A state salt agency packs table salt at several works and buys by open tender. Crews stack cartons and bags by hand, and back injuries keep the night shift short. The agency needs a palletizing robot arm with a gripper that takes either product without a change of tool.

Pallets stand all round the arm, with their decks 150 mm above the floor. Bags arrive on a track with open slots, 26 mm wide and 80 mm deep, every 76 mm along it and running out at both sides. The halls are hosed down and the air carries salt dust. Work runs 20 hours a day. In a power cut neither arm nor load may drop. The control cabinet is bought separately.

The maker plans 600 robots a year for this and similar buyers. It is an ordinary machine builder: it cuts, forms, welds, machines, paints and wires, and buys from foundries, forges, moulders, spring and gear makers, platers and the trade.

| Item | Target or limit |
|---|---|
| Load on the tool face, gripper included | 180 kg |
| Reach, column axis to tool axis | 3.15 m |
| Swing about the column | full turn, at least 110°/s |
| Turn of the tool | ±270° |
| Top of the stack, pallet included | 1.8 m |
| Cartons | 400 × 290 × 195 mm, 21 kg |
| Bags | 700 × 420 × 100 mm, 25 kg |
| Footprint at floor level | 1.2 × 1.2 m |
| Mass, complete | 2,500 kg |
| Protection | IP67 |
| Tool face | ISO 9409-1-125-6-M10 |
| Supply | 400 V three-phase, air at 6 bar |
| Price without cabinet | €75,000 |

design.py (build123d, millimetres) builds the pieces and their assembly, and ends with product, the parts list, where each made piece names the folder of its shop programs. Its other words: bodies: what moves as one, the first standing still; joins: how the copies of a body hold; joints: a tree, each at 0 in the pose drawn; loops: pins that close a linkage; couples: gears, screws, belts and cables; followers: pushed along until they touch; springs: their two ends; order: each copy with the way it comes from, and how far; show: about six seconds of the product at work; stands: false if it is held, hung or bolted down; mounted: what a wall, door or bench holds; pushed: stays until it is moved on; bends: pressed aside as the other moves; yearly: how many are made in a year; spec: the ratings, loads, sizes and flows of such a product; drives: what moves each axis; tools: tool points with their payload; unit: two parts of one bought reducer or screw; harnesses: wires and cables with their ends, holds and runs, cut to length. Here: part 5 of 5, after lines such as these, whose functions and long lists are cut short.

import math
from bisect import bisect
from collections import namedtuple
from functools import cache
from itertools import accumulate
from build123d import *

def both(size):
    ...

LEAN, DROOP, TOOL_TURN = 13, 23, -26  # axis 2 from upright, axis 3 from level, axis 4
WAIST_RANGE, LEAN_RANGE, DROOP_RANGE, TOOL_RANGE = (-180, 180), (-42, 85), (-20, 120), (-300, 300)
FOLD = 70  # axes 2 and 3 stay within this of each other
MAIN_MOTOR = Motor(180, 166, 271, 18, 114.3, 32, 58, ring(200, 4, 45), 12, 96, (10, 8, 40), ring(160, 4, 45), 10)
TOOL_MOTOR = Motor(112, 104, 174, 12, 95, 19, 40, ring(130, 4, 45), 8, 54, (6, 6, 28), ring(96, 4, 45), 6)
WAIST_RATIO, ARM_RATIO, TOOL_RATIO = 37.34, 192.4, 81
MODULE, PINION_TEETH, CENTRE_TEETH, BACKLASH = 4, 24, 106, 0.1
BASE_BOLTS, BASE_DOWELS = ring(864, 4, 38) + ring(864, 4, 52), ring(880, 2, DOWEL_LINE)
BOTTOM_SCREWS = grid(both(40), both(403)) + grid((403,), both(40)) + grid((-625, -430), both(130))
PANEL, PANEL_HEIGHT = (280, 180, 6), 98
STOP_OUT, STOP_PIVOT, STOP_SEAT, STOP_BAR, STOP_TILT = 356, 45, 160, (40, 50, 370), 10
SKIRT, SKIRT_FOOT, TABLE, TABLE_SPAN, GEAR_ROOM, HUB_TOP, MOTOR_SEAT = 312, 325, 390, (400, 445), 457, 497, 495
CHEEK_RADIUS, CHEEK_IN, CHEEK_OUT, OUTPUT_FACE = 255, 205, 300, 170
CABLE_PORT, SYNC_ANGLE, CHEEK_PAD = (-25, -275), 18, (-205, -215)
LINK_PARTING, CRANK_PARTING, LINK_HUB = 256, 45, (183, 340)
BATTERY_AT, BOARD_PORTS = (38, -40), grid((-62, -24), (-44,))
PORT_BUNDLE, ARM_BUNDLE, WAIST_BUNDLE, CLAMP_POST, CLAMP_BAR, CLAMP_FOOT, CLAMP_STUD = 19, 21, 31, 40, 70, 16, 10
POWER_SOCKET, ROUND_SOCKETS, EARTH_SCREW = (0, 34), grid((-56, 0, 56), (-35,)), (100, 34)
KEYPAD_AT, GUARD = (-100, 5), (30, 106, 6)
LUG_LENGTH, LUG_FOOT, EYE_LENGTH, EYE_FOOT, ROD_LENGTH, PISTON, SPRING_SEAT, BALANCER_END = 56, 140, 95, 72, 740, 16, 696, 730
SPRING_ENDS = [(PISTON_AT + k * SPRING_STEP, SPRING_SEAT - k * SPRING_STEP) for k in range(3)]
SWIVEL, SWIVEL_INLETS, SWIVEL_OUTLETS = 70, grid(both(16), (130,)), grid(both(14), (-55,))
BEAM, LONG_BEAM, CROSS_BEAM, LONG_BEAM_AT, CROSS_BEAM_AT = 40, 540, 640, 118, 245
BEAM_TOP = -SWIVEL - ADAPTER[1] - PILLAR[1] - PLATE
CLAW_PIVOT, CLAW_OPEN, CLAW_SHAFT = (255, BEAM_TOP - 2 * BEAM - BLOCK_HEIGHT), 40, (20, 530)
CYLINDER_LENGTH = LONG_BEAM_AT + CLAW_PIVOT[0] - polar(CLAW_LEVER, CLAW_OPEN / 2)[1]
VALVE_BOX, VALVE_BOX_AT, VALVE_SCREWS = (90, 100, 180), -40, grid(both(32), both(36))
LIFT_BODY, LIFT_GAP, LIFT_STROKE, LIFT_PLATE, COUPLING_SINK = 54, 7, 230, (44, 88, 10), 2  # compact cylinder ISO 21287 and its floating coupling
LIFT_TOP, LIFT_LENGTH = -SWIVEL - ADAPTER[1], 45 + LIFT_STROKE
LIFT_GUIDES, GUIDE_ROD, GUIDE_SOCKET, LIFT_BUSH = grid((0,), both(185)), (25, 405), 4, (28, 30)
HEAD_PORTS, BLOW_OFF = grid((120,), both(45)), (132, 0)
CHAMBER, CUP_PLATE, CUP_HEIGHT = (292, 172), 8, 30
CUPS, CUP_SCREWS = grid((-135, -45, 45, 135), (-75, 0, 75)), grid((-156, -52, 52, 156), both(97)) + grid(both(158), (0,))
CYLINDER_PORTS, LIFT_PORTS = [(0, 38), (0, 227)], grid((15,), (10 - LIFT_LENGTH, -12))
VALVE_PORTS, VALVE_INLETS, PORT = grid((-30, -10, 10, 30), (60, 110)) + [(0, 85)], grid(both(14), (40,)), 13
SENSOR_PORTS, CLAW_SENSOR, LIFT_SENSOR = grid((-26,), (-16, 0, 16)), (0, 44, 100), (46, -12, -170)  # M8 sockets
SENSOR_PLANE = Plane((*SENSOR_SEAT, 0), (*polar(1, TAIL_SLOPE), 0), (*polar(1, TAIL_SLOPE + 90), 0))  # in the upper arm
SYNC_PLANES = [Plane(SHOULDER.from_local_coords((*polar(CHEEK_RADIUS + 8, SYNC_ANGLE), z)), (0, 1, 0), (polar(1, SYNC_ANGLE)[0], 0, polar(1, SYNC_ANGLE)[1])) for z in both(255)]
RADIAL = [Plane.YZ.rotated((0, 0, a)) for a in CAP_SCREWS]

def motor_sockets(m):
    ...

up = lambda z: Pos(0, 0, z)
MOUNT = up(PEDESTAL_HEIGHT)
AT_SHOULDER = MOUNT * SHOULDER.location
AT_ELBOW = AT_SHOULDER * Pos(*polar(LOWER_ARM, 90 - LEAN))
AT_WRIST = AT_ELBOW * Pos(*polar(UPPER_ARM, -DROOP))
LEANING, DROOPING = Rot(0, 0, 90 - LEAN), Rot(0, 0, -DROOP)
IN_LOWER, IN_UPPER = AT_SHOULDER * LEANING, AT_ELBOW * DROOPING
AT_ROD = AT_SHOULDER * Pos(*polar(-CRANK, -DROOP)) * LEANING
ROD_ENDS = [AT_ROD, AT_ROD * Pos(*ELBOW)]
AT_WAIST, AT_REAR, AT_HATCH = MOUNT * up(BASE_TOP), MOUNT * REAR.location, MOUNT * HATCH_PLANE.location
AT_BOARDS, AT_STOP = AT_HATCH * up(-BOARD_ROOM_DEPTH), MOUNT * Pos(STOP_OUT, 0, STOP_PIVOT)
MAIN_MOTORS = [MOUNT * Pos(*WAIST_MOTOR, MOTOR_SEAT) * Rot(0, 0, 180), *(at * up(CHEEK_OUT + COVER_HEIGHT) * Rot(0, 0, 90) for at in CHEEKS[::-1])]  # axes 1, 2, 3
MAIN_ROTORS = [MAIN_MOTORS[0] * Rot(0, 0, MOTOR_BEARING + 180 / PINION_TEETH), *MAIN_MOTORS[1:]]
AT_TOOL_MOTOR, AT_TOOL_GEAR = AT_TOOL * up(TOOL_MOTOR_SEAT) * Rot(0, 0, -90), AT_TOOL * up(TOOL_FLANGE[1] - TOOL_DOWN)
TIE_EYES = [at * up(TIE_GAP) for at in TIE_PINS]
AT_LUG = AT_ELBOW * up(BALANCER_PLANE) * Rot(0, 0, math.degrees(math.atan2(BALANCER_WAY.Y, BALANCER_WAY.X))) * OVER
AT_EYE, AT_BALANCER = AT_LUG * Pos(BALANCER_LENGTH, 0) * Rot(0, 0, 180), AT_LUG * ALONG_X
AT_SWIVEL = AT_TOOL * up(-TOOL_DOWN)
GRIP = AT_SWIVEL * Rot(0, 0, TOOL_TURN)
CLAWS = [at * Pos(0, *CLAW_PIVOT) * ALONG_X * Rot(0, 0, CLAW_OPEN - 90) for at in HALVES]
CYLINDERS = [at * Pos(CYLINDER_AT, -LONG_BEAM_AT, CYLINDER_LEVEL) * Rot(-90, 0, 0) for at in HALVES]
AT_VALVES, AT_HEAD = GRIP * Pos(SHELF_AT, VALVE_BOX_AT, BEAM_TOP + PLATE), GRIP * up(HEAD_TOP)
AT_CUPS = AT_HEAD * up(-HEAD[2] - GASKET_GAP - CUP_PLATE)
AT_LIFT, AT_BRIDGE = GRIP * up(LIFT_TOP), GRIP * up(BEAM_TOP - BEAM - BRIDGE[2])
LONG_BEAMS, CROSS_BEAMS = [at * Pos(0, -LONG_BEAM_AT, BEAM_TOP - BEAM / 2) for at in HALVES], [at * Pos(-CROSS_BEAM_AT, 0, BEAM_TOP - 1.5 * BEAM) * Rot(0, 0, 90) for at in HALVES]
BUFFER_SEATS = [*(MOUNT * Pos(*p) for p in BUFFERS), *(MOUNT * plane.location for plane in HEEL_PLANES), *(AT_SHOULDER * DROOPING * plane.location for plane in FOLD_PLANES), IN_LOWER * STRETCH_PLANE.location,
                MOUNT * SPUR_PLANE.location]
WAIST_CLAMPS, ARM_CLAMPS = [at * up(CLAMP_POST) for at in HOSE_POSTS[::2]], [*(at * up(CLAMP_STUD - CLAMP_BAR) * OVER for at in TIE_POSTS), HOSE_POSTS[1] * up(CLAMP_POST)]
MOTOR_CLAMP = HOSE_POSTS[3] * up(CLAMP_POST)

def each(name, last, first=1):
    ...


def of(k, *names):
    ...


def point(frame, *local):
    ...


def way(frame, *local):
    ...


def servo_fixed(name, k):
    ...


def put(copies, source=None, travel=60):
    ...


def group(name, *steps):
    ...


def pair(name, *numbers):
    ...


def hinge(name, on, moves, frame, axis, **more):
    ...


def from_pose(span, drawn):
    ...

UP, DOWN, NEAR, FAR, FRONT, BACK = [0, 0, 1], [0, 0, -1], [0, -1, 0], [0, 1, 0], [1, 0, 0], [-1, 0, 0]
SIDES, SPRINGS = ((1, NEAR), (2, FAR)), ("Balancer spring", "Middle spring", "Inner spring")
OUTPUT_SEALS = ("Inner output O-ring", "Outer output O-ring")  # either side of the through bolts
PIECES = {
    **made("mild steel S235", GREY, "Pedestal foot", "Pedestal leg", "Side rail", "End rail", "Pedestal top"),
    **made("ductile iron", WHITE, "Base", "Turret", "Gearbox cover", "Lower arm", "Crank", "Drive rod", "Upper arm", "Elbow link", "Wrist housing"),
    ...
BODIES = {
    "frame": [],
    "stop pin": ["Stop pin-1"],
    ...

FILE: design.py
# MAG welds
WELDS = [*((f"Pedestal leg-{k}", c) for k in range(1, 5) for c in (f"Pedestal foot-{k}", "Pedestal top-1")),
         *((f"Side rail-{k}", f"Pedestal leg-{leg}") for k in range(1, 5) for leg in ((1, 3) if k < 3 else (2, 4))),
         *((f"End rail-{k}", f"Pedestal leg-{leg}") for k in range(1, 5) for leg in ((1, 2) if k < 3 else (3, 4))),
         *((f"Tie eye-{k}", "Lower tie tube-1" if k < 3 else "Upper tie tube-1") for k in range(1, 5)), ("Balancer lug-1", "Balancer head-1"), ("Balancer head-1", "Balancer tube-1"),
         *((c, f"Claw bar-{k}") for k in (1, 2) for c in (*each("Tine", 5 * k, 5 * k - 4), *each("Claw arm", 2 * k, 2 * k - 1)))]
# Dowels (m6 in H7), shaft seals and grommets are drawn at their nominal sizes, without their interference
PRESSED = {"Base-1": of(1, "Cable tube", "Tube O-ring", "Stop pivot", "Reducer dowel"), "Turret-1": of(1, "Tube seal", "Tie pin", "Balancer pin", "Grommet", "Small grommet"), "Centre gear-1": each("Gear bearing inner", 2), "Pedestal top-1": of(1, "Base dowel", "Diamond pin"),
           "Lower arm-1": ["Reducer dowel-3", "Calibration pin-1", *(c for k in (1, 2) for c in of(k, "Elbow bearing outer", "Elbow inner seal", "Elbow outer seal"))],
           "Crank-1": ["Crank bearing inner-1", "Reducer dowel-2", "Rod pin-1"], "Upper arm-1": ["Rod pin-2"], "Drive rod-1": each("Rod bearing outer", 2), "Piston rod-1": ["Spring guide-1"],
           "Balancer cap-1": ["Guide bush-1", "Rod wiper-1"], "Balancer lug-1": ["Rod bearing outer-3"], "Balancer eye-1": ["Rod bearing outer-4"],
           "Elbow link-1": [*each("Pivot bearing outer", 2), *each("Tie pin", 3, 2), *of(1, "Link seal", "Pivot cap")], **{f"Tie eye-{k}": [f"Tie bearing outer-{k}"] for k in range(1, 5)},
           "Wrist housing-1": [*each("Pivot bearing outer", 4, 3), *each("Pivot cap", 3, 2), *each("Wrist seal", 2), "Tie pin-4"], "Tool flange-1": each("Flange dowel", 2), "Adapter plate-1": ["Flange dowel-3"],
           **{f"Arm reducer case-{k}": [f"Arm case O-ring-{k}"] for k in (1, 2)}, "Tool reducer case-1": ["Tool case O-ring-1"],  # O-rings, squeezed all round in their grooves
           **{f"{host}-{k}": each(name, 2 * k + before, 2 * k + before - 1) for host, name, before in (("Guide sleeve", "Lift bush", 0), ("Long beam", "Beam cap", 0), ("Cross beam", "Beam cap", 4)) for k in (1, 2)},
           **{f"Claw shaft-{k}": each("Cross pin", 3 * k, 3 * k - 2) for k in (1, 2)}}
JOINS = [*([*two, "weld"] for two in WELDS), *([c, host, "press"] for host, copies in PRESSED.items() for c in copies), ["Stop collar-1", "Base-1", "glue"],
         *([*of(k, "Clevis clip", "Clevis pin"), "clamp"] for k in (1, 2))]

JOINTS = [
    hinge("waist", "frame", "turret", AT_WAIST, UP, range=WAIST_RANGE),
    hinge("shoulder", "turret", "lower arm", AT_SHOULDER, FAR, range=from_pose(LEAN_RANGE, LEAN)),
    # The controller keeps the crank within FOLD of the lower arm, at any lean; here its range is given at one lean
    hinge("crank", "turret", "crank", AT_SHOULDER, FAR, range=from_pose(DROOP_RANGE, DROOP), after={"shoulder": DROOP_RANGE[1] - FOLD - LEAN}),
    hinge("rod foot", "crank", "drive rod", AT_ROD, FAR),
    hinge("elbow", "lower arm", "upper arm", AT_ELBOW, FAR),
    hinge("link pivot", "upper arm", "elbow link", AT_ELBOW * up(LINK_PARTING), FAR),
    hinge("lower tie foot", "turret", "lower tie", TIE_EYES[0], FAR),
    hinge("upper tie foot", "elbow link", "upper tie", TIE_EYES[2], FAR),
    hinge("wrist pivot", "upper arm", "wrist", AT_WRIST, FAR),
    hinge("tool", "wrist", "gripper", AT_TOOL_GEAR, UP, range=from_pose(TOOL_RANGE, TOOL_TURN)),
    hinge("balancer foot", "turret", "balancer rod", AT_EYE, FAR),
    {"name": "balancer stroke", "type": "slide", "on": "balancer rod", "moves": "balancer", "at": point(AT_BALANCER, 0, 0, SPRING_SEAT), "axis": way(AT_BALANCER, 0, 0, -1), "range": [-12, 325]},
    hinge("centre gear", "turret", "centre gear", MOUNT * up(GEAR_ROOM), UP),
    hinge("waist rotor", "turret", "waist rotor", MAIN_MOTORS[0], UP),
    hinge("shoulder rotor", "turret", "shoulder rotor", MAIN_MOTORS[1], FAR),
    hinge("crank rotor", "turret", "crank rotor", MAIN_MOTORS[2], FAR),
    hinge("tool rotor", "wrist", "tool rotor", AT_TOOL_MOTOR, UP),
    hinge("stop pin", "frame", "stop pin", AT_STOP, FRONT, range=both(STOP_TILT), holds_by=["Stop collar-1", "Stop pin-1"]),
    *(joint for k, claw, cylinder in zip((1, 2), CLAWS, CYLINDERS) for joint in (
        hinge(f"cylinder pivot {k}", "gripper", f"cylinder {k}", cylinder, way(cylinder, 1, 0, 0)),
        {"name": f"claw stroke {k}", "type": "slide", "on": f"cylinder {k}", "moves": f"cylinder rod {k}", "at": point(cylinder, 0, 0, 200), "axis": way(cylinder, 0, 0, 1), "range": [0, 110], "after": {"lift": LIFT_STROKE}},
        hinge(f"claw {k}", "gripper", f"claw {k}", claw, way(claw, 0, 0, -1)))),
    {"name": "lift", "type": "slide", "on": "gripper", "moves": "suction head", "at": point(AT_LIFT, 0, 0, -LIFT_LENGTH), "axis": UP, "range": [0, LIFT_STROKE]},
    {"name": "carton", "type": "slide", "on": "suction head", "moves": "carton", "at": point(AT_CUPS, 0, 0, -CUP_HEIGHT), "axis": DOWN, "range": [0, LIFT_STROKE], "loose": True, "holds_by": "load"},  # the vacuum holds it, and nothing guides it
]


def motor_steps(name, k, cover, out, *on_shaft):
    """A motor gets its gear and cover on the bench."""
    into = [-v for v in out]
    frame = AT_TOOL_MOTOR if name == "Tool motor" else MAIN_ROTORS[k - 1]
    return [group(f"{name} {k}", put([*servo_fixed(name, k), f"{name} rotor-{k}"]), put(f"{name} key-{k}", way(frame, 1, 0, 0), 12), put(f"{name} O-ring-{k}", into, 80),
                  put(f"{name} cover O-ring-{k}", out), put(f"{name} cover-{k}", out), put(each("Motor cover screw", 4 * cover, 4 * cover - 3), out), *(put(copy, into, 70) for copy in on_shaft)),
            put(f"@{name} {k}", out, 200), put(each(f"{name} screw", 4 * k, 4 * k - 3), out)]


def clamp_step(k, arm, *moves):
    """A clamp goes in through the hollow arm with the harness, and its bolt is turned from outside."""
    return {"put": [f"Arm clamp-{k}"], "path": [way(arm, *move) for move in moves]}


def pin_steps(name, k, side):
    return [put(f"{name} pin-{k}", side), put(f"{name} pin screw-{k}", side, 135)]


def tie_steps(name, first):
    frames = {k: TIE_EYES[k - 1] for k in (first, first + 1)}
    return group(name, put(f"{name.capitalize()} tube-1"), *(put(f"Tie eye-{k}", way(at, -1, 0, 0), 30) for k, at in frames.items()),
                 *(put(copies, way(at, 0, 0, 1)) for k, at in frames.items() for copies in (pair("Tie bearing", k), f"Tie circlip-{k}")))


def claw_steps(k):
    at, two = CLAWS[k - 1], (2 * k, 2 * k - 1)
    return [group(f"claw {k}", put(f"Claw bar-{k}"), put(each("Tine", 5 * k, 5 * k - 4), way(at, 1, 0, 0)), put(each("Claw arm", *two), way(at, -1, 0, 0)),
                  put(f"Claw lever-{k}", way(at, -1, 0, 0)), put(f"Claw shaft-{k}", way(at, 0, 0, 1), CLAW_SHAFT[1]), put(each("Cross pin", 3 * k, 3 * k - 2), way(at, 0, 1, 0)),
                  put(of(2 * k, "Pillow block", "Pillow insert"), way(at, 0, 0, 1)), put(of(2 * k - 1, "Pillow block", "Pillow insert"), way(at, 0, 0, -1)), put(each("Pillow set screw", *two), DOWN)),
            put(f"@claw {k}", DOWN, 200), *(put(each(name, 4 * k, 4 * k - 3), DOWN, 30) for name in ("Pillow washer", "Pillow screw")),
            put(of(k, "Claw cylinder", "Claw cylinder rod", "Claw sensor"), UP, 60), put(of(k, "Clevis screw", "Clevis pin"), way(CYLINDERS[k - 1], -1, 0, 0), 55),
            put(f"Clevis clip-{k}", way(CYLINDERS[k - 1], 1, 0, 0), 10)]


BALANCER_UP, BALANCER_DOWN = way(AT_BALANCER, 0, 0, -1), way(AT_BALANCER, 0, 0, 1)
ORDER = [
    # Pedestal
    put(each("Pedestal foot", 4)), put(each("Pedestal leg", 4), UP), put(each("Side rail", 2), NEAR, 150), put(each("Side rail", 4, 3), FAR, 150),
    put(each("End rail", 2), BACK, 150), put(each("End rail", 4, 3), FRONT, 150), put("Pedestal top-1", UP), put(of(1, "Base dowel", "Diamond pin"), UP),
    # Waist
    group("centre gear", put("Centre gear-1"), put(pair("Gear bearing", 1), UP), put(pair("Gear bearing", 2), DOWN)),
    group("waist reducer", put(of(1, "Waist reducer case", "Waist reducer carrier")), put("@centre gear", UP)),
    group("turret", put("Turret-1"), put("Turret O-ring-1", DOWN), put("@waist reducer", DOWN, 170), put(each("Buffer", 6, 5), BACK, 30), put("Buffer-10", FRONT, 30),
          put(each("Waist case screw", 24), DOWN), *pin_steps("Tie", 1, NEAR), *pin_steps("Balancer", 1, FAR), put([*each("Buffer", 4), *each("Oil plug", 2), "Harness post-1", "Harness post-4"], UP, 30), put(of(1, "Waist clamp", "Motor clamp"), UP),
          put(each("Calibration cap", 2), list(SYNC_PLANES[0].z_dir))),
    group("waist", put("Base-1"), put("Tube O-ring-1", UP), put("Drain plug-1", DOWN), put(of(1, "Cable tube", "Reducer dowel", "Base O-ring"), UP), put("Harness post-3", DOWN, 200), put("Waist clamp-2", DOWN, 200),
          put("Stop pin-1", UP, 150), put("Stop pivot-1", FRONT, 120), put("Stop collar-1", UP, 240),
          put("@turret", UP, 260), put(each("Waist carrier screw", 18), DOWN, 80), put("Tube seal-1", UP), put("Bottom plate-1", DOWN), put(each("Bottom screw", len(BOTTOM_SCREWS)), DOWN)),
    put("@waist", UP, 100), *({"put": [f"{name}-{k}" for k, (x, y) in enumerate(BASE_BOLTS, 1) if y * side > 0], "path": [[0, 0, 120], [0, side, 0]]}
                              for name in ("Base washer", "Base bolt") for side in both(400)),
    *motor_steps("Motor", 1, 1, UP, *of(1, "Waist pinion", "Pinion washer", "Pinion screw")),
    # Shoulder
    group("lower arm", put("Lower arm-1"), put(each("Harness bar", 2), FAR, 80), clamp_step(1, IN_LOWER, (0, 0, 20), (-600, 60, 0)), clamp_step(2, IN_LOWER, (0, 0, 20), (450, 0, 0)),
          {"put": ["Crank-1"], "path": [[0, 66, 0], way(AT_SHOULDER * DROOPING, -420, -120, 0)]}, put(pair("Crank bearing", 1), NEAR), put("Bearing ring-1", NEAR), put(each("Bearing ring screw", 8), NEAR),
          put("Calibration pin-1", way(IN_LOWER, 0, 1, 0), 30), *(put(f"Buffer-{k}", way(BUFFER_SEATS[k - 1], *UP), 30) for k in (7, 8, 9)),
          *(put([f"Reducer dowel-{k + 1}", *of(k, *OUTPUT_SEALS)], side) for k, side in SIDES)),
    put("@lower arm", UP, 600),
    *(step for k, side in SIDES for step in (
        group(f"arm reducer {k}", put(of(k, "Arm reducer case", "Arm reducer carrier")), put(f"Arm case O-ring-{k}", [-v for v in side], 90)),
        put(f"@arm reducer {k}", side, 150), put(each("Arm case screw", 24 * k, 24 * k - 23), side), put(each("Arm carrier screw", 18 * k, 18 * k - 17), side, 170),
        put(f"Cover O-ring-{k}", side), put(f"Gearbox cover-{k}", side, 80), put([*each("Cover screw", 16 * k, 16 * k - 15), *each("Oil plug", 2 * k + 2, 2 * k + 1)], side),
        *motor_steps("Motor", 4 - k, 4 - k, side, *of(k, "Arm input gear", "Arm gear screw")))),
    # Elbow and drive rod
    put("Upper arm-1", way(IN_LOWER, 1, 0, 0), 250), put(each("Harness bar", 4, 3), FAR, 80), *(put(copy, way(IN_UPPER, *SENSOR_PLANE.z_dir)) for copy in of(1, "Sensor cover", "Sensor cover screw")),
    clamp_step(3, IN_UPPER, (0, 0, 12), (160, -37, 0), (0, 0, 130)), clamp_step(4, IN_UPPER, (0, 0, 12), (200, -56, 0), (0, 0, -150)),
    # The spacers enter the hub and centre it; the shim goes on over the shaft, so that only the near cone comes off to change it
    *(put(copy, side, 80) for k, side in SIDES for copy in of(k, "Elbow inner seal", "Elbow spacer")), put(pair("Elbow bearing", 2), FAR), put("Elbow outer seal-2", FAR),
    put("Elbow shaft-1", FAR, 500), *(put(copies, NEAR, 200) for copies in ("Elbow shim-1", pair("Elbow bearing", 1), "Elbow outer seal-1", "Elbow ring-1", "Elbow nut-1", "Link ring-1")),
    group("drive rod", put("Drive rod-1"), put(pair("Rod bearing", 1, 2), NEAR), put(each("Rod circlip", 2), NEAR),
          *(put([f"{name}-{k}", f"{name}-{k + 2}"], side) for k, side in SIDES for name in ("Rod thrust ring", "Rod washer"))),
    put("@drive rod", way(AT_SHOULDER * DROOPING, -1, 0, 0), 150), put(each("Rod pin", 2), FAR, 150), put(each("Rod sleeve", 2), NEAR, 70), put(each("Rod pin screw", 2), NEAR, 45),
    # Wrist
    group("tool reducer", put(of(1, "Tool reducer case", "Tool reducer carrier")), put("Tool case O-ring-1", UP, 30)),
    group("wrist", put("Wrist housing-1"), *pin_steps("Tie", 4, NEAR), put("Harness post-2", FAR), put("Arm clamp-5", FAR),
          put(each("Grease plug", 2), UP, 150), put("@tool reducer", DOWN, 80), put([*each("Tool case screw", 11), "Torque pin-1"], DOWN),
          put("Flange dowel-1", DOWN), put("Tool flange-1", DOWN), put([*each("Flange screw", 12), "Flange dowel-2"], DOWN), *motor_steps("Tool motor", 1, 4, UP, *of(1, "Tool input gear", "Tool gear screw"))),
    put("@wrist", FRONT, 160), *(put(copy, side, 80) for k, side in SIDES for copy in of(k, "Wrist seal", "Wrist spacer")), put(pair("Pivot bearing", 4), FAR),
    put("Wrist shaft-1", FAR, 280), put("Wrist shim-1", NEAR), put(pair("Pivot bearing", 3), NEAR), put("Pivot nut-2", NEAR), put("Pivot cap-2", NEAR), put("Pivot cap-3", FAR),
    # Levelling links
    tie_steps("upper tie", 3), put("@upper tie", NEAR),
    group("elbow link", put("Elbow link-1"), *pin_steps("Tie", 2, NEAR), *pin_steps("Tie", 3, FAR), put(pair("Pivot bearing", 1), FAR), put("Link seal-1", FAR), put(pair("Pivot bearing", 2), NEAR)),
    put("@elbow link", NEAR, 160), put("Pivot nut-1", NEAR), put("Pivot cap-1", NEAR), tie_steps("lower tie", 1), put("@lower tie", NEAR, 70),
    *(put([f"{name}-{k}" for k in numbers], side, 30) for name in ("Tie thrust ring", "Tie washer", "Tie nut") for numbers, side in (((1, 2, 4), NEAR), ((3,), FAR))),
    # Balancer, greased inside; a press, with a mandrel on the eye's stud, holds the cap down on the springs while it is screwed on, with flange sealant on its spigot
    group("piston", put("Piston rod-1"), put("Spring guide-1", BALANCER_UP, 180), put("Balancer piston-1", BALANCER_UP), put("Piston screw-1", BALANCER_UP), put("Eye stud-1", BALANCER_DOWN),
          put("Guide ring-1", BALANCER_UP, 20)),
    group("balancer cap", put("Balancer cap-1"), put("Guide bush-1", BALANCER_UP), put("Rod wiper-1", BALANCER_DOWN)),
    group("balancer", put("Balancer head-1"), put("Balancer lug-1", BALANCER_UP), put("Balancer tube-1", BALANCER_DOWN), put("@piston", BALANCER_DOWN, 720), put(of(1, *SPRINGS), BALANCER_DOWN, 780),
          put("@balancer cap", BALANCER_DOWN, 230), *(put(f"Balancer cap screw-{k}", way(AT_BALANCER, *plane.z_dir), 30) for k, plane in enumerate(RADIAL, 1)), put("Balancer eye-1", BALANCER_DOWN),
          put(pair("Rod bearing", 3, 4), FAR), put(each("Rod circlip", 4, 3), FAR)),
    put("@balancer", FAR, 90), put(each("Rod thrust ring", 6, 5), FAR), put(each("Balancer washer", 2), FAR), put(each("Balancer nut", 2), FAR), put(each("Balancer vent", 2), BALANCER_UP, 30),
    # Gripper
    group("adapter", put("Adapter plate-1"), put(each("Pillar", 4), DOWN), put([*each("Pillar top screw", 4), "Flange dowel-3"], UP),
          put(of(1, "Lift cylinder", "Lift slide", "Lift sensor"), DOWN, 90), put(each("Lift screw", 4), UP)),
    put(of(1, "Swivel core", "Swivel ring"), DOWN), put("@adapter", DOWN), put(each("Adapter screw", 6), DOWN),
    group("valves", put("Shelf-1"), put("Valve box-1", UP), put(each("Valve box screw", 4), DOWN)),
    *(group(f"sleeve {k}", put(f"Guide sleeve-{k}"), put(f"Lift bush-{2 * k - 1}", DOWN), put(f"Lift bush-{2 * k}", UP)) for k in (1, 2)),
    group("gripper", put(each("Cross beam", 2)), put(each("Cross slot nut", 12), way(GRIP, 0, 1, 0), CROSS_BEAM), put(each("Long beam", 2), UP), put(each("Long slot nut", 12), way(GRIP, 1, 0, 0), LONG_BEAM),
          *(put(f"Beam cap-{k}", way(at, side, 0, 0), 20) for k, (at, side) in enumerate(((at, side) for at in LONG_BEAMS + CROSS_BEAMS for side in (1, -1)), 1)),
          put(["Deck-1", *each("Cylinder bracket", 2), *each("Beam washer", 2)], UP), put("@valves", UP), put([*each("Deck screw", 4), *each("Bracket screw", 4), *each("Beam screw", 2), *each("Shelf screw", 2)], UP, 70),
          put("Bridge-1", DOWN), put(each("Bridge screw", 4), DOWN), put("@sleeve 1", DOWN), put("@sleeve 2", DOWN), put(each("Sleeve screw", 8), DOWN, 160), *claw_steps(1), *claw_steps(2)),
    put("@gripper", DOWN, 640), put(each("Pillar foot screw", 4), DOWN),
    group("suction head", put("Suction head-1"), put("Cup gasket-1", DOWN), put("Cup plate-1", DOWN), put(each("Cup plate screw", 10), DOWN), put([*each("Cup stem", 12), *each("Suction cup", 12)], DOWN),
          put([*of(1, "Ejector", "Blow-off inlet", "Vacuum switch"), *each("Guide rod", 2)], UP), put(each("Guide rod screw", 2), DOWN)),

    put("@suction head", DOWN, GUIDE_ROD[1]), *({"put": each("Head screw", k + 1, k), "path": [[0, 0, 90], way(GRIP, side, 0, 0)]} for k, side in zip((1, 3), both(450))),
    # Electrics
    put(["Grommet-1", "Small grommet-1", "Battery-1", *each("Board spacer", 4)], FAR, 100), put("Measurement board-1", FAR, 100), put([*each("Board screw", 4), *each("Battery screw", 2)], FAR, 100),
    *(put(copies, side, 30) for k, side in SIDES for copies in (f"Cable gland-{k}", each("Gland screw", 2 * k, 2 * k - 1))),
    group("connector plate", put("Connector plate-1"), put(["Power socket-1", "Air inlet-1", *each("Signal socket", 2)], BACK), put(each("Socket screw", 4), BACK), put("Earth washer-1", FRONT), put("Earth screw-1", FRONT),
          put("Brake release unit-1", FRONT), put("Button guard-1", BACK), put(each("Brake release screw", 2), BACK)),
    put("Hatch gasket-1", FAR), put("@connector plate", BACK), put(each("Connector plate screw", 6), BACK), put("Hatch-1", FAR), put(each("Hatch screw", 8), FAR), put("Carton-1", DOWN),
]


# ---------------------------------------------------------------- wiring
# The controller stands in its own cabinet; all ends at the base's connector plate.
# Supply rails
#   400 V, three phases, from the cabinet's four servo drives: power socket -> 4 x 4 to motors 1 to 3 (20 A; 47 A for a second), 4 x 1 to motor 4 (4.5 A); PE to each motor and the earth screw
#   24 V for the brakes, from four poles of the cabinet's brake contactor: power socket -> a screened pair in each motor cable (0.8 A each, 0.5 A at the tool)
#   24 V, 0.8 A, for release by hand, live only by the cabinet's key switch, and in short pulses from a timer behind it: power socket -> four guarded buttons in the connector plate -> one brake each
#   24 V, 0.15 A, from the cabinet: signal socket 1 -> measurement board J1; on the board 12 V and 3.3 V from step-down converters; the 7.2 V battery (J6) keeps the turn counters
#   24 V, 0.5 A, CAN, and air at 6 bar: signal socket 2 and air inlet -> swivel -> valve box -> claw cylinders, lift cylinder, ejector, blow-off
# The vacuum switch and the three cylinders' position sensors report to the valve box: the claws shut only with the cups up.
# To let go, the ejector stops and the blow-off valve fills chamber and cups, 0.4 litres, in 0.1 s; the lift rises once the vacuum switch has dropped.
# Without current the claws stay as they are, the cups rise, the blow-off stays shut and the ejector goes on sucking; without air the vacuum lasts as long as the card is tight, and the pressure switch stops the robot.
# The board excites and reads the four resolvers and the windings' PTCs (J2 to J5, screened pairs), and reports on RS-485 (J1).
# The stop buttons, on cabinet and pendant, drop the motor and brake contactors: the drives lose their supply, and the brakes, whose only suppressor is a varistor, close in 0.04 s.

def end(on, by, frame, at, out, **more):
    return {"on": on, "by": by, "at": point(frame, *at), "out": way(frame, *out), **more}


def tie(to, frame, at, along, by="tie"):
    return {by: to, "at": point(frame, *at), "along": way(frame, *along)}


def clamp(name, k):
    frames, bore = {"Waist": (WAIST_CLAMPS, WAIST_BUNDLE), "Arm": (ARM_CLAMPS, ARM_BUNDLE), "Motor": ([MOTOR_CLAMP], PORT_BUNDLE)}[name]
    return tie(f"{name} clamp-{k}", frames[k - 1], (0, 0, CLAMP_FOOT + bore / 2), FRONT, "by")


def led(frame, *places):
    return [point(frame, *p) for p in places]


def cable(kind, start, finish, cores, start_pins=range(1, 10), finish_pins=range(1, 10), **more):
    return {"kind": kind, **more, "from": start, "to": finish, "cores": [[net, str(a), str(b), colour, amps] for (net, colour, amps), a, b in zip(cores, start_pins, finish_pins)]}


def hose(d, start, finish):
    return {"kind": f"PU hose {d}x{round(0.7 * d)} blue", "d": d, "from": start, "to": finish}


def coded(nets, amps):
    return list(zip(nets, ("white", "brown", "green", "yellow", "grey", "pink", "blue", "red", "black"), amps))  # DIN 47100


def motor_ends(k, name, m, frame, power):
    """Its power socket is the first or second of the pair."""
    return {f"{kind} {k}": end(name, by, frame, (-m.body / 2 - 18, *motor_sockets(m)[side]), (-1, 0, 0)) for kind, by, side in (("motor", "M23 6", power), ("resolver", "M17 9", 1 - power))}


def valve_line(name, port, far, length, *places, cables=None):
    x, z = VALVE_PORTS[port]
    return {"name": name, "ends": {"valve": end("Valve box-1", far["by"], AT_VALVES, (x, VALVE_BOX[1] / 2 + PORT, z), (0, 1, 0)), "unit": far},
            "runs": [["valve", length, *led(GRIP, *places), "unit"]], "cables": cables or [hose(6, "valve", "unit")]}


def claw_port(k, port):
    return end(f"Claw cylinder-{k}", "fitting", CYLINDERS[k - 1], (0, -40, CYLINDER_PORTS[port][1]), (0, -1, 0))


def lift_port(port):
    return end("Lift cylinder-1", "fitting", AT_LIFT, (LIFT_BODY / 2 + PORT, *LIFT_PORTS[port]), (1, 0, 0))


def sensor_line(name, port, far, *run, **more):
    net = name.upper().replace(" ", "_")
    return {"name": f"{name} sensor", "ends": {"valve": end("Valve box-1", "M8 4", AT_VALVES, (*SENSOR_PORTS[port], -PORT), DOWN, keyed="port number on a sleeve"), "unit": far}, "runs": [["valve", *run, "unit"]], **more,
            "cables": [cable("4x0.25 robot cable", "valve", "unit", [("IO_24V", "brown", 0.03), (f"{net}_IN", "white", 0.01), ("IO_0V", "blue", 0.03), (f"{net}_OUT", "black", 0.01)])]}


def motor_cores(k, amps, pair_size):
    return [(f"U{k}", "brown", amps), (f"V{k}", "black", amps), (f"W{k}", "grey", amps), ("PE", "green-yellow", 0), (f"BRAKE{k}", f"white {pair_size} mm2", 0.8), ("BRAKE_0V", f"blue {pair_size} mm2", 0.8)]


def on_board(ref):
    return {"board": "Measurement board-1", "ref": ref, "fitted_in_place": True}


# U, V, W, earth, brake and its return: at the power socket, and in a motor's M23 insert, whose third place is the leading earth
POWER_PINS, MOTOR_PINS = {1: (1, 2, 3, 10, 18, 19), 2: (4, 5, 6, 11, 20, 21), 3: (7, 8, 9, 12, 22, 23), 4: (15, 16, 17, 14, 24, 25)}, (1, 2, 6, 3, 4, 5)
SWITCH_PINS = (1, 4, 3)  # plus, signal and minus of a three-pole M8 plug, IEC 61076-2-104
SERIAL_NETS = ("+24V", "GND", "RS485_A", "RS485_B", "SCREEN")  # the last core is the screen's drain wire
RESOLVER_NETS = {k: (f"EXC{(k + 1) // 2}_P", f"EXC{(k + 1) // 2}_N", f"SIN{k}_P", f"SIN{k}_N", f"COS{k}_P", f"COS{k}_N", f"PTC{k}", "GND", "SCREEN") for k in (1, 2, 3, 4)}
GRIPPER_CORES = coded(("IO_24V", "IO_0V", "VALVE_24V", "VALVE_0V", "CAN_H", "CAN_L", "SCREEN"), (0.2, 0.2, 0.3, 0.3, 0.05, 0.05, 0))
SERIAL_CABLE, GRIPPER_CABLE, RESOLVER_CABLE = (f"{pairs}x2x0.25 screened robot cable, twisted pairs" for pairs in (2, 3, 4))

HARNESSES = [
    {"name": "Main", "after": "Hatch gasket-1",
     "ends": {"power": end("Connector plate-1", "heavy-duty 26", AT_REAR, (*POWER_SOCKET, PANEL[2] - 14), (0, 0, -1), drawn="Power socket-1", amps=40, mm2=6, fitted_in_place=True),  # the large contacts' rating; the small ones carry 4.5 A and 1 mm2 at most
              "serial": end("Connector plate-1", "M23 12", AT_REAR, (*ROUND_SOCKETS[0], PANEL[2] - 14), (0, 0, -1), drawn="Signal socket-1", keyed="insert coded N", fitted_in_place=True),
              "signals": end("Connector plate-1", "M23 12", AT_REAR, (*ROUND_SOCKETS[2], PANEL[2] - 14), (0, 0, -1), drawn="Signal socket-2", keyed="insert coded 20 degrees", fitted_in_place=True),
              "air": end("Air inlet-1", "fitting", AT_REAR, (*ROUND_SOCKETS[1], PANEL[2] - 22), (0, 0, -1)),
              "earth": end("Earth screw-1", "ring M6", AT_REAR, (*EARTH_SCREW, 0), (-0.6, 0, -0.8), row=FRONT),
              "keys": end("Brake release unit-1", "lead", AT_REAR, (*KEYPAD_AT, -16), (0, 0, -1)),
              **motor_ends(1, "Motor housing-1", MAIN_MOTOR, MAIN_MOTORS[0], 1), **motor_ends(2, "Motor housing-2", MAIN_MOTOR, MAIN_MOTORS[1], 1),
              **motor_ends(3, "Motor housing-3", MAIN_MOTOR, MAIN_MOTORS[2], 0), **motor_ends(4, "Tool motor housing-1", TOOL_MOTOR, AT_TOOL_MOTOR, 1),
              **{f"J{k}": on_board(f"J{k}") for k in range(1, 6)},  # each of another size
              "swivel air": end("Swivel ring-1", "fitting", AT_SWIVEL, (*SWIVEL_INLETS[1], 4), UP), "swivel signals": end("Swivel ring-1", "M12 8", AT_SWIVEL, (*SWIVEL_INLETS[0], 4), UP)},
     "holds": {"base": clamp("Waist", 2), "turret": clamp("Waist", 1), "cheek": clamp("Motor", 1),
               "serial port": tie("Small grommet-1", AT_BOARDS, (*BOARD_PORTS[0], -5), UP, "by"), "resolver port": tie("Grommet-1", AT_BOARDS, (*BOARD_PORTS[1], -5), UP, "by"),
               "near gland": tie("Cable gland-1", AT_SHOULDER, (*CABLE_PORT, CHEEK_OUT - 2), UP, "by"), "far gland": tie("Cable gland-2", AT_SHOULDER, (*CABLE_PORT, 2 - CHEEK_OUT), DOWN, "by"),
               **{name: clamp("Arm", k) for k, name in enumerate(("shoulder", "lower arm", "elbow", "upper arm", "wrist"), 1)}},
     "runs": [{"via": ["power", 369, "base"], "cover": "ties"}, ["serial", 376, "base"], ["signals", 376, "base"], ["air", 363, "base"], ["power", 120, "earth"], ["power", 170, "keys"],
              # Through the waist the cables lie loose in a sleeve: a flat loop on the bottom plate winds and unwinds, and shares the twist with the upright stretch
              {"via": ["base", 1555, *led(MOUNT, (-225, -35, 85), (-130, -160, 50), (10, -230, 32), (160, -185, 30), (195, -65, 32), (110, 10, 55), (25, 8, 135), (0, 0, 260), (-15, 5, 450), (50, 20, 540)), "turret"], "cover": "braid"},
              {"via": ["resolver port", 240, *led(MOUNT, (56, 110, 540), (85, 45, 550)), "turret"], "cover": "ties"},
              ["turret", 300, *led(MOUNT, (215, 80, 530), (160, 135, 522), (105, 160, 522)), "serial port"],
              ["serial port", 172, *led(AT_BOARDS, (-54, 2, 66)), "J1"],
              *(["resolver port", length, *led(AT_BOARDS, (12 * k - 48, 2, 66)), f"J{k}"] for k, length in enumerate((170, 172, 177, 187), 2)),
              ["turret", 245, *led(MOUNT, (232, 100, 525)), "cheek"],
              ["cheek", 310, *led(MOUNT, (62, 167, 640)), "motor 1"], ["cheek", 312, *led(MOUNT, (58, 188, 640)), "resolver 1"],
              ["turret", 415, *led(MOUNT, (250, -30, 520), (270, -140, 508)), "near gland"], ["turret", 360, *led(MOUNT, (250, 70, 520), (272, 150, 510)), "far gland"],
              *([gland, length, *led(MOUNT, (290, side * 510, 550)), f"{kind} {k}"] for gland, side, k in (("near gland", -1, 3), ("far gland", 1, 2)) for kind, length in (("motor", 375), ("resolver", 385))),
              {"via": ["turret", 696, *led(MOUNT, (260, 45, 610), (290, 60, 815)), "shoulder", 660, "lower arm", 790, *led(IN_UPPER, (85, -60, -15), (80, 60, -5), (170, 170, 0)), "elbow", 622, "upper arm",
                       620, *led(IN_UPPER, (1160, 56, -62), (1280, 25, -160)), "wrist"], "cover": "braid"},
              ["wrist", 185, "motor 4"], ["wrist", 160, "resolver 4"], ["wrist", 280, *led(AT_WRIST, (260, -100, -175)), "swivel air"], ["wrist", 225, *led(AT_WRIST, (235, -100, -170)), "swivel signals"]],
     "wires": [["PE", "power.13", "earth.1", "4 mm2 green-yellow"], ["RELEASE", "power.26", "keys.5", "AWG22 red", 0.8],
               *([f"BRAKE{k}", f"power.{pins[4]}", f"keys.{k}", "AWG22 white", 0.8] for k, pins in POWER_PINS.items())],
     "cables": [*(cable(f"4x{size}+2x{pair_size} screened torsion robot cable, PTFE insulation", "power", f"motor {k}", motor_cores(k, amps, pair_size), POWER_PINS[k], MOTOR_PINS, d=d)
                  for axes, size, pair_size, d, amps in (((1, 2, 3), 4, 0.5, 11.5, 20), ((4,), 1, 0.5, 9, 4.5)) for k in axes),
                *(cable(RESOLVER_CABLE, f"J{k + 1}", f"resolver {k}", coded(nets, (0.03, 0.03, *[0.01] * 6, 0)), d=7) for k, nets in RESOLVER_NETS.items()),
                cable(SERIAL_CABLE, "serial", "J1", coded(SERIAL_NETS, (0.15, 0.15, 0.05, 0.05, 0)), d=6),
                cable(GRIPPER_CABLE, "signals", "swivel signals", GRIPPER_CORES, d=6.8), hose(10, "air", "swivel air")]},
    {"name": "Battery", "after": "Board screw-1",
     "ends": {"cells": end("Battery-1", "lead", AT_BOARDS, (*BATTERY_AT, 17), UP), "J6": on_board("J6")}, "runs": [["cells", 70, "J6"]],
     "wires": [["VBAT", "cells.1", "J6.1", "AWG22 red", 0.01], ["GND", "cells.2", "J6.2", "AWG22 black", 0.01]]},
    {"name": "Gripper supply",
     "ends": {"air": end("Swivel core-1", "fitting", GRIP, (-94, *SWIVEL_OUTLETS[1]), BACK), "signals": end("Swivel core-1", "M12 8", GRIP, (-94, *SWIVEL_OUTLETS[0]), BACK),
              **{name: end("Valve box-1", by, AT_VALVES, (x, -VALVE_BOX[1] / 2 - PORT, z), NEAR) for name, by, (x, z) in zip(("valve air", "valve signals"), ("fitting", "M12 8"), VALVE_INLETS)}},
     "holds": {name: tie("Long beam-1", GRIP, (x, -LONG_BEAM_AT - 28, BEAM_TOP - 12), FRONT) for name, x in (("left", -195), ("right", 105))},
     "runs": [["air", 400, *led(GRIP, (-220, 0, -50), (-290, -80, -115)), "left"], ["signals", 335, *led(GRIP, (-220, -25, -62), (-275, -85, -120)), "left"], ["left", 300, "right"],
              ["right", 155, "valve air"], ["right", 215, *led(GRIP, (195, -205, -150)), "valve signals"]],
     "cables": [hose(10, "air", "valve air"), cable(GRIPPER_CABLE, "signals", "valve signals", GRIPPER_CORES, d=6.8)]},
    valve_line("Claw 1 shut", 0, claw_port(1, 0), 220, (165, 45, -85), (142, -40, -70)),
    valve_line("Claw 1 open", 2, claw_port(1, 1), 155, (185, 90, -68)),
    valve_line("Claw 2 shut", 3, claw_port(2, 0), 425, (150, 88, -55), (0, 105, -75), (-100, 92, -65)),
    valve_line("Claw 2 open", 1, claw_port(2, 1), 515, (150, 45, -58), (104, 5, -105), (102, -60, -122), (40, -90, -125), (-60, -100, -110), (-112, -108, -62)),
    valve_line("Lift down", 8, lift_port(1), 255, (195, 78, -82), (140, 45, -92), (95, 17, -98)),
    valve_line("Lift up", 4, lift_port(0), 390, (205, 76, -125), (171, 62, -170), (135, 30, -270), (95, 17, -338)),
    valve_line("Blow-off", 5, end("Blow-off inlet-1", "fitting", AT_HEAD, (*BLOW_OFF, 30), UP), 675, (262, 78, -65), (300, 66, -160), (280, 35, -330), (165, 3, -450)),
    valve_line("Ejector", 6, end("Ejector-1", "fitting", AT_HEAD, (*HEAD_PORTS[0], 74), UP), 550, (282, 60, -160), (270, 10, -320), (150, -40, -415)),
    valve_line("Vacuum switch", 7, end("Vacuum switch-1", "M8 3", AT_HEAD, (*HEAD_PORTS[1], 52), UP), 580, (290, 82, -130), (275, 70, -320), (150, 48, -415),
               cables=[cable("3x0.25 robot cable", "valve", "unit", [("IO_24V", "brown", 0.03), ("VACUUM_OK", "black", 0.01), ("IO_0V", "blue", 0.03)], SWITCH_PINS, SWITCH_PINS)]),
    sensor_line("Claw 1", 1, end("Claw sensor-1", "M8 4", CYLINDERS[0], CLAW_SENSOR, FAR), 95),
    sensor_line("Claw 2", 0, end("Claw sensor-2", "M8 4", CYLINDERS[1], CLAW_SENSOR, FAR), 120, "right", 216, "left", 155,
                holds={name: tie("Long beam-1", GRIP, (x, 25 - LONG_BEAM_AT, BEAM_TOP - 30), BACK) for name, x in (("left", -108), ("right", 108))}),
    sensor_line("Lift", 2, end("Lift sensor-1", "M8 4", AT_LIFT, LIFT_SENSOR, FRONT), 155),
]

product = {
    "name": "Four-axis palletizing robot, 180 kg at 3.15 m, with cup and claw gripper",
    "yearly": 600,
    "pieces": PIECES,
    "bodies": BODIES,
    "joins": JOINS,
    "joints": JOINTS,
    "loops": [{"between": ["drive rod", "upper arm"], "at": point(ROD_ENDS[1]), "axis": FAR},
              {"between": ["lower tie", "elbow link"], "at": point(TIE_EYES[1]), "axis": FAR},
              {"between": ["upper tie", "wrist"], "at": point(TIE_EYES[3]), "axis": FAR},
              {"between": ["balancer", "upper arm"], "at": point(AT_LUG), "axis": FAR},
              *({"between": [f"cylinder rod {k}", f"claw {k}"], "at": point(at, 0, 0, CYLINDER_LENGTH), "axis": way(at, 1, 0, 0)} for k, at in enumerate(CYLINDERS, 1))],
    "couples": [{"follows": "centre gear", "drive": "waist", "ratio": -WAIST_RATIO, "between": ["Centre gear-1", "Waist reducer carrier-1"], "unit": True},
                {"follows": "waist rotor", "drive": "centre gear", "ratio": -CENTRE_TEETH / PINION_TEETH, "between": ["Waist pinion-1", "Centre gear-1"]},
                {"follows": "shoulder rotor", "drive": "shoulder", "ratio": ARM_RATIO, "between": of(2, "Arm input gear", "Arm reducer carrier"), "unit": True},
                {"follows": "crank rotor", "drive": "crank", "ratio": ARM_RATIO, "between": of(1, "Arm input gear", "Arm reducer carrier"), "unit": True},
                {"follows": "tool rotor", "drive": "tool", "ratio": TOOL_RATIO, "between": of(1, "Tool input gear", "Tool reducer carrier"), "unit": True}],
    "followers": [{"joint": "stop pin", "between": ["Stop pin-1", "Turret-1"], "pushed": True}],  # the collar rights it again
    "bends": [["Stop collar-1", "Stop pin-1"]],
    "springs": [{"copy": copy, "from": ["balancer rod", point(AT_BALANCER, 0, 0, head)], "to": ["balancer", point(AT_BALANCER, 0, 0, foot)]} for copy, (head, foot) in zip(of(1, *SPRINGS), SPRING_ENDS)],
    # Motor torque (30 and 70 N m; at the tool 6 and 18) x ratio x 0.8 to 0.85, up to what the reducer bears (RV-450E: 4410 and 11025); the cylinders' bores at 6 bar
    # With 180 kg on the flange, gripper included, weight asks up to 3500 N m of the crank and 3100 of the shoulder, where the balancer carries the rest
    # Full speed and full torque don't come together: the controller shapes each move to the motors' heat, and the PTCs stop it
    "drives": [{"joint": "waist", "by": of(1, "Motor stator", "Motor rotor"), "rated": 4000, "peak": 9400, "speed": 130, "brake": True},
               {"joint": "shoulder", "by": of(2, "Motor stator", "Motor rotor"), "rated": 4400, "peak": 11000, "speed": 130, "brake": True},
               {"joint": "crank", "by": of(3, "Motor stator", "Motor rotor"), "rated": 4400, "peak": 11000, "speed": 130, "brake": True},
               {"joint": "tool", "by": of(1, "Tool motor stator", "Tool motor rotor"), "rated": 400, "peak": 1200, "speed": 300, "brake": True},
               *({"joint": f"claw stroke {k}", "by": of(k, "Claw cylinder", "Claw cylinder rod"), "rated": 630, "peak": 750, "speed": 300} for k in (1, 2)),
               {"joint": "lift", "by": of(1, "Lift cylinder", "Lift slide"), "rated": 630, "peak": 750, "speed": 300}],
    "tools": [{"on": "Tool flange-1", "at": point(GRIP), "payload_kg": 180}],
    "harnesses": HARNESSES,
    "order": ORDER,
    "show": [{"move": {"shoulder": -25, "crank": -22}, "seconds": 1.2},
             {"move": {"waist": -70, "tool": 116, "shoulder": -10}, "seconds": 1.5},
             {"move": {"shoulder": 50, "crank": 26}, "seconds": 1.5},
             {"move": {"lift": LIFT_STROKE, "carton": LIFT_STROKE}, "seconds": 0.8},
             {"move": {"claw stroke 1": 110, "claw stroke 2": 110}, "seconds": 0.6},
             {"move": {"lift": LIFT_STROKE - 40, "carton": LIFT_STROKE - 40}, "seconds": 0.3},
             {"move": {"claw stroke 1": 0, "claw stroke 2": 0}, "seconds": 0.6}],
    "stands": False,
    "mounted": each("Pedestal foot", 4),  # anchored, behind the cell's fence: its links would crush
    "spec": {"grams": 2075000, "volts": 400, "ip": 67, "mates": [["Tool flange-1", "PCD 125"]],
             "flows": [{"of": "air", "bar": 0.85, "in": point(AT_CUPS, *CUPS[0], -10), "out": point(AT_HEAD, *HEAD_PORTS[0], -5), "bore": 4},  # the pressure is a vacuum
                       {"of": "air", "bar": 0.5, "in": point(AT_HEAD, *BLOW_OFF, -5), "out": point(AT_CUPS, *CUPS[0], -10), "bore": 4}]},
}
